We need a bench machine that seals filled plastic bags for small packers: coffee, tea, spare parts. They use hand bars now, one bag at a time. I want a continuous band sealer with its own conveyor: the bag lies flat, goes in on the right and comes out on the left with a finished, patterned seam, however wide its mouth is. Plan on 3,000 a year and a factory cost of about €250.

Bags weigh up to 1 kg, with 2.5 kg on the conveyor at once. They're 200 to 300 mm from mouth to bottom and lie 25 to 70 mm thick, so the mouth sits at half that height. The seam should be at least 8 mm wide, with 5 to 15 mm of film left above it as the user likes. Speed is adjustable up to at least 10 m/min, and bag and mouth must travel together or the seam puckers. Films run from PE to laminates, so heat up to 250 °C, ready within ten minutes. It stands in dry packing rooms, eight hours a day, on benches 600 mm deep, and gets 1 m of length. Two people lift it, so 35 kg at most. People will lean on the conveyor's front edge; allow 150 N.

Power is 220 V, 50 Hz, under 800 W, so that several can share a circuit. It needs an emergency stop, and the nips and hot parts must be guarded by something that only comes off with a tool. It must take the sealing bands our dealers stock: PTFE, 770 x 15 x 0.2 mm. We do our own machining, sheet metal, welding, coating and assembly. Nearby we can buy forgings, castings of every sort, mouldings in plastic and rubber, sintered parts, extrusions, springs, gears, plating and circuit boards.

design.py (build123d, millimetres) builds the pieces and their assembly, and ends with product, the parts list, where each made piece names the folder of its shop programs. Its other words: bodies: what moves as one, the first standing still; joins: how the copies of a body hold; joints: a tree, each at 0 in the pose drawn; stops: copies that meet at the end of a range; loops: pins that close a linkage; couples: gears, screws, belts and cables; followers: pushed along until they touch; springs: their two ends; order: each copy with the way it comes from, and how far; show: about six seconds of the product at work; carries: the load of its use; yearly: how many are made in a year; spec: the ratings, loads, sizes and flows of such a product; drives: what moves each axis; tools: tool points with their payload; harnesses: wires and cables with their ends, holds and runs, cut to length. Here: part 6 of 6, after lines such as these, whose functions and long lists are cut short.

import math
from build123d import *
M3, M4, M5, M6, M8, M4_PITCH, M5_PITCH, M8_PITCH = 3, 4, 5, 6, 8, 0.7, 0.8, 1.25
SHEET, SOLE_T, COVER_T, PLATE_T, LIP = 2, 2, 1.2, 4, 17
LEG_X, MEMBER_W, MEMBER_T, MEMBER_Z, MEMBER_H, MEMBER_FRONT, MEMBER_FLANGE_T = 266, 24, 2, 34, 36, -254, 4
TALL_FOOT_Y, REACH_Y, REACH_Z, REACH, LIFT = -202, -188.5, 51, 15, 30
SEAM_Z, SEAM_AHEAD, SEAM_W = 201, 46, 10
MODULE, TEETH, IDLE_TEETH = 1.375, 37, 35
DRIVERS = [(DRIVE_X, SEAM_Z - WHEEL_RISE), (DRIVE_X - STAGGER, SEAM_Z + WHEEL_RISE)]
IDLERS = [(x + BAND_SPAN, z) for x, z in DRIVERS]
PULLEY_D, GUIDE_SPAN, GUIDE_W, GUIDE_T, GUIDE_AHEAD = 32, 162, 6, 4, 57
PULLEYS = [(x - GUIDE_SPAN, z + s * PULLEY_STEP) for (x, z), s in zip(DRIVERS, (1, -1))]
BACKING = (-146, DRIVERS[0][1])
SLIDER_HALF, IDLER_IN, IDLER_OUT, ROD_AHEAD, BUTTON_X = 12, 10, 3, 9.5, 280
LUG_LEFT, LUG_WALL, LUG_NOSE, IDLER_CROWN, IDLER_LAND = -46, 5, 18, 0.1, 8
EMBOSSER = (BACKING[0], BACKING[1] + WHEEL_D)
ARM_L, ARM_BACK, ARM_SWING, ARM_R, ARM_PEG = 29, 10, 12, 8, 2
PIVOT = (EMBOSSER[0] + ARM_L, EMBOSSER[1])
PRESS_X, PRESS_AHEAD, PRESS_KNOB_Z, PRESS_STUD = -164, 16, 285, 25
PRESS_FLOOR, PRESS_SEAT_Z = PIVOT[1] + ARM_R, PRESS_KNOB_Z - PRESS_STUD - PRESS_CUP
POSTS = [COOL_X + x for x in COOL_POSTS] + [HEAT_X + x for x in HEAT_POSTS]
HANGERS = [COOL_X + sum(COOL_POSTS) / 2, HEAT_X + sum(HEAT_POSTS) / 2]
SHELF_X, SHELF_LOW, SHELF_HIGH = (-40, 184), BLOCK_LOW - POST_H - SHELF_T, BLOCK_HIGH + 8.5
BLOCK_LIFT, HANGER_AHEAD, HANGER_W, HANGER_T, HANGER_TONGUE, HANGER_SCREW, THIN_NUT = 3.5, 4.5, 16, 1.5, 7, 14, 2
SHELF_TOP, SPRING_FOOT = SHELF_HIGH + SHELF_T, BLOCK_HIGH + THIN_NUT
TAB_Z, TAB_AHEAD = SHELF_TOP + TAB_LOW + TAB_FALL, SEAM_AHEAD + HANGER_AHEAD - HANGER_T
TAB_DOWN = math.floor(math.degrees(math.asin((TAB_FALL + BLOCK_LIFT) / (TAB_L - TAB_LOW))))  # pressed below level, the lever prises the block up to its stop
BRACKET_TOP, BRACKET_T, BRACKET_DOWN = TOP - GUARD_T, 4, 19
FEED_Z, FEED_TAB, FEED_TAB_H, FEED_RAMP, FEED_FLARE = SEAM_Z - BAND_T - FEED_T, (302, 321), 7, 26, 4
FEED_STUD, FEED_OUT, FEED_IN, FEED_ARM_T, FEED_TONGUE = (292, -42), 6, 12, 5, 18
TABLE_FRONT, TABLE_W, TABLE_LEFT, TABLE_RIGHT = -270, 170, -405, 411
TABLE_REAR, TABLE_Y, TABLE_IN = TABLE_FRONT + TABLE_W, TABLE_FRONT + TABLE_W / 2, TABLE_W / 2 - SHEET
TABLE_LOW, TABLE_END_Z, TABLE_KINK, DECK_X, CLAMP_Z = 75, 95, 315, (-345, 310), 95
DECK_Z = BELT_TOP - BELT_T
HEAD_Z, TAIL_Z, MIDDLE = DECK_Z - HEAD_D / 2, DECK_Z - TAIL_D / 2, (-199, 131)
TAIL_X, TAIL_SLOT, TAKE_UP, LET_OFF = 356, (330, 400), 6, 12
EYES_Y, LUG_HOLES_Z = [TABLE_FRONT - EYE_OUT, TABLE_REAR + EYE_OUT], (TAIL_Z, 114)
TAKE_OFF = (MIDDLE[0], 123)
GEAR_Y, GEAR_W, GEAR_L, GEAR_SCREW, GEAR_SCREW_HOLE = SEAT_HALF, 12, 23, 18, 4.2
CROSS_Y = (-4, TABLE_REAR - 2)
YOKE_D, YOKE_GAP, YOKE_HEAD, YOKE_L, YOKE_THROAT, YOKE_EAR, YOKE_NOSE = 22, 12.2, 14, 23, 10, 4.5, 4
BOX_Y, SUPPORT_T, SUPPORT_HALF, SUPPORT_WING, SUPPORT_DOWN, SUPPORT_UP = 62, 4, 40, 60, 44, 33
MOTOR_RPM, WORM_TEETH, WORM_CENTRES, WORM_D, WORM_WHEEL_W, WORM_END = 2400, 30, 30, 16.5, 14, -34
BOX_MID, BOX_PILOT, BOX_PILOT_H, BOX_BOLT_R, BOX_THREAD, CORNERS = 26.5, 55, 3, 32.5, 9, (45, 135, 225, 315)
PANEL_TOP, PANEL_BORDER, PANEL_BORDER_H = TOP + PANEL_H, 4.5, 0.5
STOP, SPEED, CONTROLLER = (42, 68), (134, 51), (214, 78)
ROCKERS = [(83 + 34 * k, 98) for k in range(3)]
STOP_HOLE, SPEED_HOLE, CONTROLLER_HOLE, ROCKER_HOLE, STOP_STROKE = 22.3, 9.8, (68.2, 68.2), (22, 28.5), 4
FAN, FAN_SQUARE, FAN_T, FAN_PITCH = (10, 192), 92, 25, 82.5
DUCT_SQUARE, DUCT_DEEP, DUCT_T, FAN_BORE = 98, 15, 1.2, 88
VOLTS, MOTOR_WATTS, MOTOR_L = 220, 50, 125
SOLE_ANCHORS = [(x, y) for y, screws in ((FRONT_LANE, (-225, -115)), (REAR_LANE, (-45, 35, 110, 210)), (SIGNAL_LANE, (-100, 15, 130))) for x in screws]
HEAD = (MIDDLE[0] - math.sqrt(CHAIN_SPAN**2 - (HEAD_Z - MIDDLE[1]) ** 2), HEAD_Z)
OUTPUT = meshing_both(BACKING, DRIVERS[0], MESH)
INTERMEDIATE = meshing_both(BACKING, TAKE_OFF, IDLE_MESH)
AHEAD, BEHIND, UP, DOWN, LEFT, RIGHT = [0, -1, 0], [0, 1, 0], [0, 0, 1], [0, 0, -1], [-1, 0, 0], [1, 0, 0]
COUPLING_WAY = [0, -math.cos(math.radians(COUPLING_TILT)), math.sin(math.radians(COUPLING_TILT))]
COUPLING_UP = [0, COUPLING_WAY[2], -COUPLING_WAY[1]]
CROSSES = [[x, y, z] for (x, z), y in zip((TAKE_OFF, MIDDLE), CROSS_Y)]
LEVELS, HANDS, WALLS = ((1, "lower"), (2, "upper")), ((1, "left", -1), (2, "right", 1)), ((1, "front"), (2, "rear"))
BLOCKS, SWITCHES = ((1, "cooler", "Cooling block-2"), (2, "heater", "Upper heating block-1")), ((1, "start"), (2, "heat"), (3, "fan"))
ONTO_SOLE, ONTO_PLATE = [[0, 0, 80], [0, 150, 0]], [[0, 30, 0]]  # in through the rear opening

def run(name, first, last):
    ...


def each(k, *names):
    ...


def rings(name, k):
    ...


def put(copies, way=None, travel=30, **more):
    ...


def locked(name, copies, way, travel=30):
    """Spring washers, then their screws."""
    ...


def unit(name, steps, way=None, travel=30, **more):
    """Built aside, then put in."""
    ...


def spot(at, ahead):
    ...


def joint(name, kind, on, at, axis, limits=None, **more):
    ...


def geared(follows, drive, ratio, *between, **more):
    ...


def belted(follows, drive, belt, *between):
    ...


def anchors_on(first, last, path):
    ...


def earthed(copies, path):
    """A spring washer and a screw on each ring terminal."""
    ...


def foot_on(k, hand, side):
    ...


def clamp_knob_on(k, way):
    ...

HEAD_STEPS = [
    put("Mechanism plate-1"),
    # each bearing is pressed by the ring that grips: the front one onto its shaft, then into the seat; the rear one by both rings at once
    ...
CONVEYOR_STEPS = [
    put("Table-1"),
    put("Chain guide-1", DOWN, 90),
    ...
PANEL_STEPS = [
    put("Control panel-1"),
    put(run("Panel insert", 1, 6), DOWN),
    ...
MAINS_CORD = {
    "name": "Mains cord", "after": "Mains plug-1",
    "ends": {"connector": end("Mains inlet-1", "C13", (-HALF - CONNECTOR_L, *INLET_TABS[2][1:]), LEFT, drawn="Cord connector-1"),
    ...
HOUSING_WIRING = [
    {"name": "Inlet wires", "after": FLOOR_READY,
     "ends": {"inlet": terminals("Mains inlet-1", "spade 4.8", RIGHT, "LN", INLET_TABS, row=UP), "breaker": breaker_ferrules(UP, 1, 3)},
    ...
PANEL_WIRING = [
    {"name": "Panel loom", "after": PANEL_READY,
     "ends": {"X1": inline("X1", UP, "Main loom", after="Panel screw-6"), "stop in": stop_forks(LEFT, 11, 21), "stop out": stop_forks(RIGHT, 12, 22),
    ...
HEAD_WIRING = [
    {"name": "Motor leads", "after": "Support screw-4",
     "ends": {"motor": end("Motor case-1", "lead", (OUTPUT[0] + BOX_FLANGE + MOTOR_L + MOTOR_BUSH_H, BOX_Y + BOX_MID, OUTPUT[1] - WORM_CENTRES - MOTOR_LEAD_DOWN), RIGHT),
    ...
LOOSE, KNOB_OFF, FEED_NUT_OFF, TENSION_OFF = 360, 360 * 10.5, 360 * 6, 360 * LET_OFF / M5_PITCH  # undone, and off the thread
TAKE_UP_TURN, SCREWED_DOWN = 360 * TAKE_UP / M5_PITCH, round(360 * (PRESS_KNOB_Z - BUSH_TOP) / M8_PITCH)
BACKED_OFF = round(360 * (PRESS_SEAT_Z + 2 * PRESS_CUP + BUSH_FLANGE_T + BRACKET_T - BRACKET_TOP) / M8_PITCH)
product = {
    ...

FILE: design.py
    "joins": [
        ["Sole plate-1", "Housing-1", "weld"],  # spot welds
        ["Feed key-1", "Feed guide-1", "weld"],  # spot welds
        ["Chain guide-1", "Table-1", "weld"],  # spot welds
        *[[f"Member flange-{k}", f"{hand.title()} foot member-1", "weld"] for k, hand, _ in HANDS],  # MIG fillets
        ["Silicone tyre-1", "Backing hub-1", "overmould"],
        ["Pressure knob-1", "Pressure screw-1", "overmould"],
        *[[*each(k, "Tension knob", "Knob insert"), "overmould"] for k in (1, 2)],
        *[[f"Tie pad-{k}", copy, "glue"] for k, copy in enumerate(["Breaker strap-1", "Housing-1", *["Temperature controller-1"] * 3, "Emergency stop contacts-1"], 1)],  # self-adhesive
        ["Mains inlet-1", "Housing-1", "snap"],
        ["Cord connector-1", "Mains inlet-1", "press"],  # plugged in by hand: its sprung sockets grip the pins
        *[[copy, "Control panel-1", "snap"] for copy in ["Temperature controller-1", *run("Switch housing", 1, 3)]],
        *[[copy, "Mechanism plate-1", "snap"] for copy in run("Hole plug", 1, 2)],
        *[[a, b, "press"] for a, b in [
            *[(f"{name}-{k}", f"Clamp knob-{k}") for k in (1, 2, 3, 4) for name in ("Knob nut", "Knob cap")],
            *[each(k, "Cross pin", "Coupling block") for k in (1, 2)],
            *zip(run("Wheel axle", 1, 3), [*run("Idler slider", 1, 2), "Embossing arm-1"]),
            *[(copy, "Upper holding plate-1") for copy in run("Guide bush", 1, 4)],
            *[(copy, "Control panel-1") for copy in run("Panel insert", 1, 6)],  # knurled, and melted in with a hot tip
            *[(copy, "Sole plate-1") for copy in run("Board standoff", 1, 4)],
            *[(stud, f"{hand.title()} foot member-1") for k, hand, _ in HANDS for stud in (f"Foot stud-{k}", *run("Rail stud", 2 * k - 1, 2 * k))],
            ("Earth stud-1", "Rear cover-1"), ("Feed stud-1", "Feed guide-1"), ("Pressure bush-1", "Pressure bracket-1"),
            ("Yoke pin-1", "Middle shaft-1"), ("Yoke pin-1", "Coupling yoke-1"),
            ("Bar pin-1", "Coupling inner-1"), ("Bar pin-1", "Coupling bar-1"), ("Speed knob-1", "Potentiometer shaft-1"),
        ]],
        *[[race, seat, "press"] for name, k, housing, shaft in [
            *[("Shaft", k, f"Square seat-{(k + 1) // 2}", f"Wheel shaft-{(k + 1) // 2}") for k in range(1, 7)],
            *[("Wheel", k, wheel, f"Wheel axle-{k}") for k, wheel in enumerate([*run("Idler wheel", 1, 2), "Embossing wheel-1"], 1)],
            *[("Pulley", k, f"Exit pulley-{k}", f"Pulley shaft-{k}") for k in (1, 2)],
            *[("Take-off", k, "Take-off seat-1", "Take-off shaft-1") for k in (1, 2)],
            *[("Table", k, None, "Roller shaft-1") for k in (1, 2)],
            *[("Tail", k, "Tail roller-1", None) for k in (1, 2)],
            ("Table", 3, None, "Middle shaft-1"), ("Middle", 1, "Middle rear seat-1", "Middle shaft-1"),
        ] for race, seat in zip(rings(name, k), (housing, shaft)) if seat],
    ],
    "joints": [
        joint("drive", "hinge", "frame", spot(OUTPUT, -BOX_Y - BOX_MID), BEHIND),
        joint("worm", "hinge", "frame", [OUTPUT[0], BOX_Y + BOX_MID, OUTPUT[1] - WORM_CENTRES], RIGHT),
        *[joint(f"{level} driving wheel", "hinge", "frame", spot(DRIVERS[k - 1], 0), AHEAD) for k, level in LEVELS],
        joint("silicone wheel", "hinge", "frame", spot(BACKING, 0), AHEAD),
        *[joint(f"{level} idler slide", "slide", "frame", spot(IDLERS[k - 1], ROD_AHEAD), RIGHT, [-IDLER_IN, IDLER_OUT], holds_by=each(k, "Idler wheel", "Sealing belt")) for k, level in LEVELS],
        *[joint(f"{level} idler", "hinge", f"{level} idler slide", spot(IDLERS[k - 1], SEAM_AHEAD), AHEAD) for k, level in LEVELS],
        *[joint(f"{level} exit pulley", "hinge", "frame", spot(PULLEYS[k - 1], GUIDE_AHEAD + GUIDE_W / 2), AHEAD) for k, level in LEVELS],
        joint("embossing arm", "hinge", "frame", spot(PIVOT, PRESS_AHEAD), BEHIND, [0, ARM_SWING]),
        joint("embossing wheel", "hinge", "embossing arm", spot(EMBOSSER, SEAM_AHEAD), AHEAD),
        joint("pressure knob", "screw", "frame", [PRESS_X, -PRESS_AHEAD, BRACKET_TOP], DOWN, [BACKED_OFF, SCREWED_DOWN], pitch=M8_PITCH),
        *[joint(f"upper {name}", "slide", "frame", [HANGERS[k - 1], -SEAM_AHEAD, SHELF_HIGH], UP, [0, BLOCK_LIFT]) for k, name, _ in BLOCKS],
        *[joint(f"{name} tab", "hinge", f"upper {name}", [HANGERS[k - 1], -TAB_AHEAD, TAB_Z], AHEAD, [-TAB_DOWN, 90], holds_by=each(k, "Stop tab", "Hanger plate")) for k, name, _ in BLOCKS],
        joint("intermediate gear", "hinge", "frame", spot(INTERMEDIATE, -GEAR_Y - GEAR_W / 2), AHEAD),
        joint("take-off", "hinge", "frame", spot(TAKE_OFF, -19), AHEAD),
        joint("rear cross", "hinge", "take-off", CROSSES[0], RIGHT),
        joint("coupling outer", "hinge", "rear cross", CROSSES[0], COUPLING_UP),
        joint("coupling inner", "slide", "coupling outer", CROSSES[0], COUPLING_WAY, [-16, 22]),  # it has no stops of its own: the table's slots end it
        joint("front cross", "hinge", "coupling inner", CROSSES[1], COUPLING_UP),
        *[joint(f"{hand} reach bolt", "slide", "frame", [s * LEG_X, REACH_Y, REACH_Z], [-s, 0, 0], [0, M8_PITCH], after={f"{hand} reach knob": LOOSE}) for _, hand, s in HANDS],
        *[joint(f"{hand} reach knob", "screw", f"{hand} reach bolt", [s * (LEG_X + MEMBER_W / 2), REACH_Y, REACH_Z], [s, 0, 0], [0, KNOB_OFF], pitch=M8_PITCH, comes_out=True) for _, hand, s in HANDS],
        joint("table reach", "slide", "frame", [LEG_X, REACH_Y, REACH_Z], AHEAD, [-REACH, REACH], moves="supports",
              after={"left reach knob": LOOSE, "right reach knob": LOOSE, "table height": 0}, holds_by=["Right foot member-1", "Table support-2"]),  # it slides at any clamped height
        joint("table height", "slide", "supports", [LEG_X, TABLE_REAR, CLAMP_Z], UP, [0, LIFT], moves="table",
              after={"left height knob": LOOSE, "right height knob": LOOSE}, holds_by=["Table-1", "Table support-2"]),
        *[joint(f"{hand} height bolt", "slide", "table", [s * LEG_X, TABLE_Y, CLAMP_Z], BEHIND, [0, M8_PITCH], after={f"{hand} height knob": LOOSE}) for _, hand, s in HANDS],
        *[joint(f"{hand} height knob", "screw", f"{hand} height bolt", [s * LEG_X, TABLE_FRONT, CLAMP_Z], AHEAD, [0, KNOB_OFF], pitch=M8_PITCH, comes_out=True) for _, hand, s in HANDS],
        joint("middle shaft", "hinge", "table", spot(MIDDLE, -TABLE_Y), AHEAD),
        joint("driving roller", "hinge", "table", spot(HEAD, -TABLE_Y), AHEAD),
        joint("take-up", "slide", "table", [TAIL_X, TABLE_Y, TAIL_Z], RIGHT, [-LET_OFF, TAKE_UP]),
        joint("tail roller", "hinge", "take-up", [TAIL_X, TABLE_Y, TAIL_Z], AHEAD),
        # both knobs have the front one's range and are turned in step; a little more of one skews the roller and tracks the belt
        joint("front tension knob", "screw", "take-up", [TABLE_RIGHT, EYES_Y[0], TAIL_Z], RIGHT, [-TAKE_UP_TURN, TENSION_OFF], pitch=M5_PITCH, comes_out=True, after={"rear tension knob": TENSION_OFF}),
        joint("rear tension knob", "screw", "take-up", [TABLE_RIGHT, EYES_Y[1], TAIL_Z], RIGHT, [0, TENSION_OFF], pitch=M5_PITCH, comes_out=True),
        joint("feed guide", "slide", "frame", [*FEED_STUD, FEED_Z], BEHIND, [-FEED_OUT, FEED_IN], after={"feed nut": LOOSE}, holds_by=["Feed washer-1", "Feed bracket-1"]),
        joint("feed nut", "screw", "feed guide", [*FEED_STUD, FEED_Z], DOWN, [0, FEED_NUT_OFF], pitch=M4_PITCH, comes_out=True),
        joint("emergency stop", "slide", "frame", [*STOP, PANEL_TOP], DOWN, [0, STOP_STROKE], holds_by=each(1, "Emergency stop head", "Emergency stop body")),  # a twist releases it
        *[joint(f"{name} switch", "hinge", "frame", [*ROCKERS[k - 1], PANEL_TOP], LEFT, [0, 16], holds_by=each(k, "Switch rocker", "Switch housing")) for k, name in SWITCHES],
        joint("speed knob", "hinge", "frame", [*SPEED, PANEL_TOP], DOWN, [0, 300], holds_by=each(1, "Potentiometer shaft", "Potentiometer body")),
        joint("fan", "hinge", "frame", spot(FAN, -PLATE_T - DUCT_DEEP - 12), AHEAD),
    ],
    "stops": [
        *[{"joint": f"{level} idler slide", "at": at, "between": each(k, "Idler slider", "Idler seat")} for k, level in LEVELS for at in (-IDLER_IN, IDLER_OUT)],
        *[{"joint": f"upper {name}", "at": 0, "between": [block, "Sealing belt-2"]} for _, name, block in BLOCKS],
        *[{"joint": f"upper {name}", "at": BLOCK_LIFT, "between": [f"Hanger plate-{k}", "Upper holding plate-1"]} for k, name, _ in BLOCKS],
        {"joint": "embossing arm", "at": 0, "between": ["Embossing wheel-1", "Silicone tyre-1"]},
        {"joint": "embossing arm", "at": ARM_SWING, "between": ["Embossing arm-1", "Spring seat-1"]},
        {"joint": "pressure knob", "at": SCREWED_DOWN, "between": ["Pressure knob-1", "Pressure bush-1"]},
        {"joint": "pressure knob", "at": BACKED_OFF, "between": ["Spring seat-1", "Pressure bush-1"]},  # the seat lies loose on the screw: it stays here, and the knob can be screwed right out
        *[{"joint": "table reach", "at": at, "between": ["Table support-2", "Reach bolt-2"]} for at in (-REACH, REACH)],
        *[{"joint": "table height", "at": at, "between": ["Height bolt-2", "Table support-2"]} for at in (0, LIFT)],
        *[{"joint": "feed guide", "at": at, "between": each(1, "Feed key", "Feed bracket")} for at in (-FEED_OUT, FEED_IN)],
    ],
    # the front joint's pin, in each ear of the yoke
    "loops": [{"between": ["front cross", "middle shaft"], "at": [MIDDLE[0] + s * (YOKE_D + YOKE_GAP) / 4, CROSS_Y[1], MIDDLE[1]], "axis": RIGHT} for s in (-1, 1)],
    "couples": [
        geared("worm", "drive", WORM_TEETH, "Worm-1", "Worm wheel-1", unit=True),  # the motor turns the worm, and the worm the wheel; the drive is rated at the wheel
        geared("lower driving wheel", "drive", 1, "Spur gear-1", "Spur gear-5"),
        geared("upper driving wheel", "lower driving wheel", -1, "Spur gear-2", "Spur gear-1"),
        geared("silicone wheel", "drive", 1, "Spur gear-3", "Spur gear-5"),
        geared("intermediate gear", "silicone wheel", -TEETH / IDLE_TEETH, "Intermediate gear-1", "Spur gear-3"),
        geared("take-off", "intermediate gear", -IDLE_TEETH / TEETH, "Spur gear-4", "Intermediate gear-1"),
        *[belted(f"{level} idler", f"{level} driving wheel", f"Sealing belt-{k}", *each(k, "Idler wheel", "Driving wheel")) for k, level in LEVELS],
        *[belted(f"{level} exit pulley", f"{level} driving wheel", f"Guide belt-{k}", *each(k, "Exit pulley", "Driving wheel")) for k, level in LEVELS],
        {"follows": "embossing wheel", "drive": "silicone wheel", "between": ["Embossing wheel-1", "Silicone tyre-1"], "friction": True},
        belted("driving roller", "middle shaft", "Chain-1", "Roller sprocket-1", "Sprocket-1"),
        belted("tail roller", "driving roller", "Conveyor belt-1", "Tail roller-1", "Roller half-1"),
    ],
    "followers": [
        *[{"joint": f"upper {name}", "between": [f"Stop tab-{k}", "Upper holding plate-1"], "toward": -1} for k, name, _ in BLOCKS],
        {"joint": "take-up", "between": ["Tension knob-1", "Table-1"], "toward": -1},  # the belt draws both knobs against their lugs
    ],
    "springs": [
        *[{"copy": f"Idler spring-{k}", "from": ["frame", [x + LUG_LEFT, -ROD_AHEAD, z]], "to": [f"{level} idler slide", [x - SLIDER_HALF, -ROD_AHEAD, z]]} for (k, level), (x, z) in zip(LEVELS, IDLERS)],
        *[{"copy": f"Block spring-{k}", "from": [body, [x, -SEAM_AHEAD, SPRING_FOOT]], "to": ["frame", [x, -SEAM_AHEAD, SHELF_TOP]]}
          for k, (x, body) in enumerate(zip(POSTS, ["upper cooler"] * 2 + ["upper heater"] * 2), 1)],
        {"copy": "Pressure spring-1", "from": ["embossing arm", [PRESS_X, -PRESS_AHEAD, PRESS_FLOOR]], "to": ["pressure knob", [PRESS_X, -PRESS_AHEAD, PRESS_SEAT_Z]]},
    ],
    "harnesses": [MAINS_CORD, *HOUSING_WIRING, *PANEL_WIRING, *HEAD_WIRING],
    "drives": [
        # 50 W at 2400 rpm is 0.2 N m; through the 30:1 worm at half efficiency, 3 N m at 80 rpm, or 12.4 m/min of belt
        {"joint": "drive", "by": each(1, "Motor case", "Motor shaft"), "rated": 3, "peak": 6, "speed": 6 * MOTOR_RPM / WORM_TEETH, "brake": False},
        {"joint": "fan", "by": each(1, "Fan frame", "Fan rotor"), "rated": 0.008, "peak": 0.012, "speed": 15000, "brake": False},
    ],
    "tools": [{"on": "Table-1", "at": [0, TABLE_Y, DECK_Z], "payload_kg": 3}],
    "carries": [{"on": ["Table-1"], "newtons": 30}],  # the bags lie on the belt, which slides on the table
    "order": [
        put("Sole plate-1"),
        put(run("Board standoff", 1, 4), DOWN, 12),
        put("Housing-1", UP, 40),
        *anchors_on(1, len(SOLE_ANCHORS), ONTO_SOLE),
        put(run("Low foot", 1, 4), DOWN),
        put(run("Low foot screw", 1, 4), DOWN),
        put("Rating plate-1", RIGHT),
        put(run("Plate rivet", 1, 4), RIGHT),
        *[step for k, _, s in HANDS for step in (
            put(f"Handle-{k}", [s, 0, 0]), put(run("Handle clamp", 2 * k - 1, 2 * k), [-s, 0, 0]), put(run("Handle screw", 2 * k - 1, 2 * k), [-s, 0, 0]))],
        put("Mains inlet-1", LEFT, 40),
        put(each(1, "Speed board", "Heater relay", "Terminal strip"), UP),
        put(run("Board screw", 1, 4) + run("Device screw", 1, 4), path=ONTO_SOLE),
        put("Tie pad-2", LEFT),
        *earthed(range(1, 6), ONTO_SOLE),
        put("Circuit breaker-1", path=[[55, 0, 0], [0, 100, 0]]),  # wired in the hand first, as its screws face the wall
        put("Breaker strap-1", RIGHT, 50),
        put(run("Strap screw", 1, 2), LEFT),
        put(run("Strap nut", 1, 2), RIGHT, 50),
        put("Tie pad-1", RIGHT),
        *unit("panel", PANEL_STEPS, UP, 100),
        put(run("Panel screw", 1, 6), path=[[0, 0, -100], [0, 150, 0]]),
        *unit("head", HEAD_STEPS, AHEAD, 140),
        put(run("Plate screw", 1, 10), AHEAD),
        *earthed([6], ONTO_PLATE),
        *unit("base", [put("Cross rail-1"), *[step for hand in HANDS for step in foot_on(*hand)]], AHEAD),
        *locked("Member", range(1, 5), AHEAD),
        put(run("Member nut", 1, 2), BEHIND, 160),
        put(run("Member nut", 3, 4), path=[[0, 20, 0], *ONTO_SOLE]),
        *unit("conveyor", CONVEYOR_STEPS, COUPLING_WAY, 220),
        *[step for k, _, s in HANDS for step in (put(f"Reach bolt-{k}", path=[[-50 * s, 0, 0], [0, 30, 0], [0, 0, -35], [0, -150, 0]]), *clamp_knob_on(k + 2, [s, 0, 0]))],
        put("Feed bracket-1", RIGHT, 40),
        *locked("Feed bracket", (1, 2), AHEAD),
        *unit("feed guide", [put("Feed guide-1"), put("Feed stud-1", UP), put("Feed key-1", DOWN)], UP),
        put("Feed washer-1", DOWN, 12),
        put("Feed nut-1", DOWN, 12),
        put("Guard-1", AHEAD, 80),
        put(run("Guard washer", 1, 2), UP, 8),
        put(run("Guard screw", 1, 2), UP, 12),
        *unit("rear cover", [put("Rear cover-1"), put("Earth stud-1", BEHIND), *[put(copy, AHEAD) for copy in ("Earth washer-11", "Earth nut-1")]], BEHIND),
        put(run("Cover screw", 1, 10), BEHIND),
        put("Cord connector-1", LEFT),
        put(each(1, "Mains plug", "Plug contacts"), UP),
    ],
    "show": [
        {"move": {f"{hand} {name} knob": LOOSE for _, hand, _ in HANDS for name in ("height", "reach")}, "seconds": 0.5},
        {"move": {"table height": 20, "table reach": -12}, "seconds": 1},
        {"move": {f"{hand} {name} knob": 0 for _, hand, _ in HANDS for name in ("height", "reach")}, "seconds": 0.5},
        {"move": {**{f"{name} switch": 16 for _, name in SWITCHES}, "speed knob": 150, "pressure knob": 360}, "seconds": 0.8},
        {"move": {"drive": 720, "fan": 3600}, "seconds": 3, "steady": True},
        {"move": {"emergency stop": STOP_STROKE}, "seconds": 0.3},
    ],
    "spec": {"size": [869, 443, 309], "grams": 30000, "volts": VOLTS, "watts": 680, "hot": {"Cartridge heater-1": 300, "Cartridge heater-2": 300},
             "mates": [["Control panel-1", "22 hole", [*STOP, PANEL_TOP], UP], ["Control panel-1", "cutout 72", [*CONTROLLER, PANEL_TOP], UP]],
             "work": [{"drive": "drive", "by": "motor", "out": "lower driving wheel", "travel": 360, "newtons": 750, "rated": 3000}],
             "loads": [{"on": "Table-1", "newtons": 30, "way": DOWN, "at": [0, TABLE_Y, DECK_Z]}, {"joint": "drive", "newton_metres": 3}]},
}
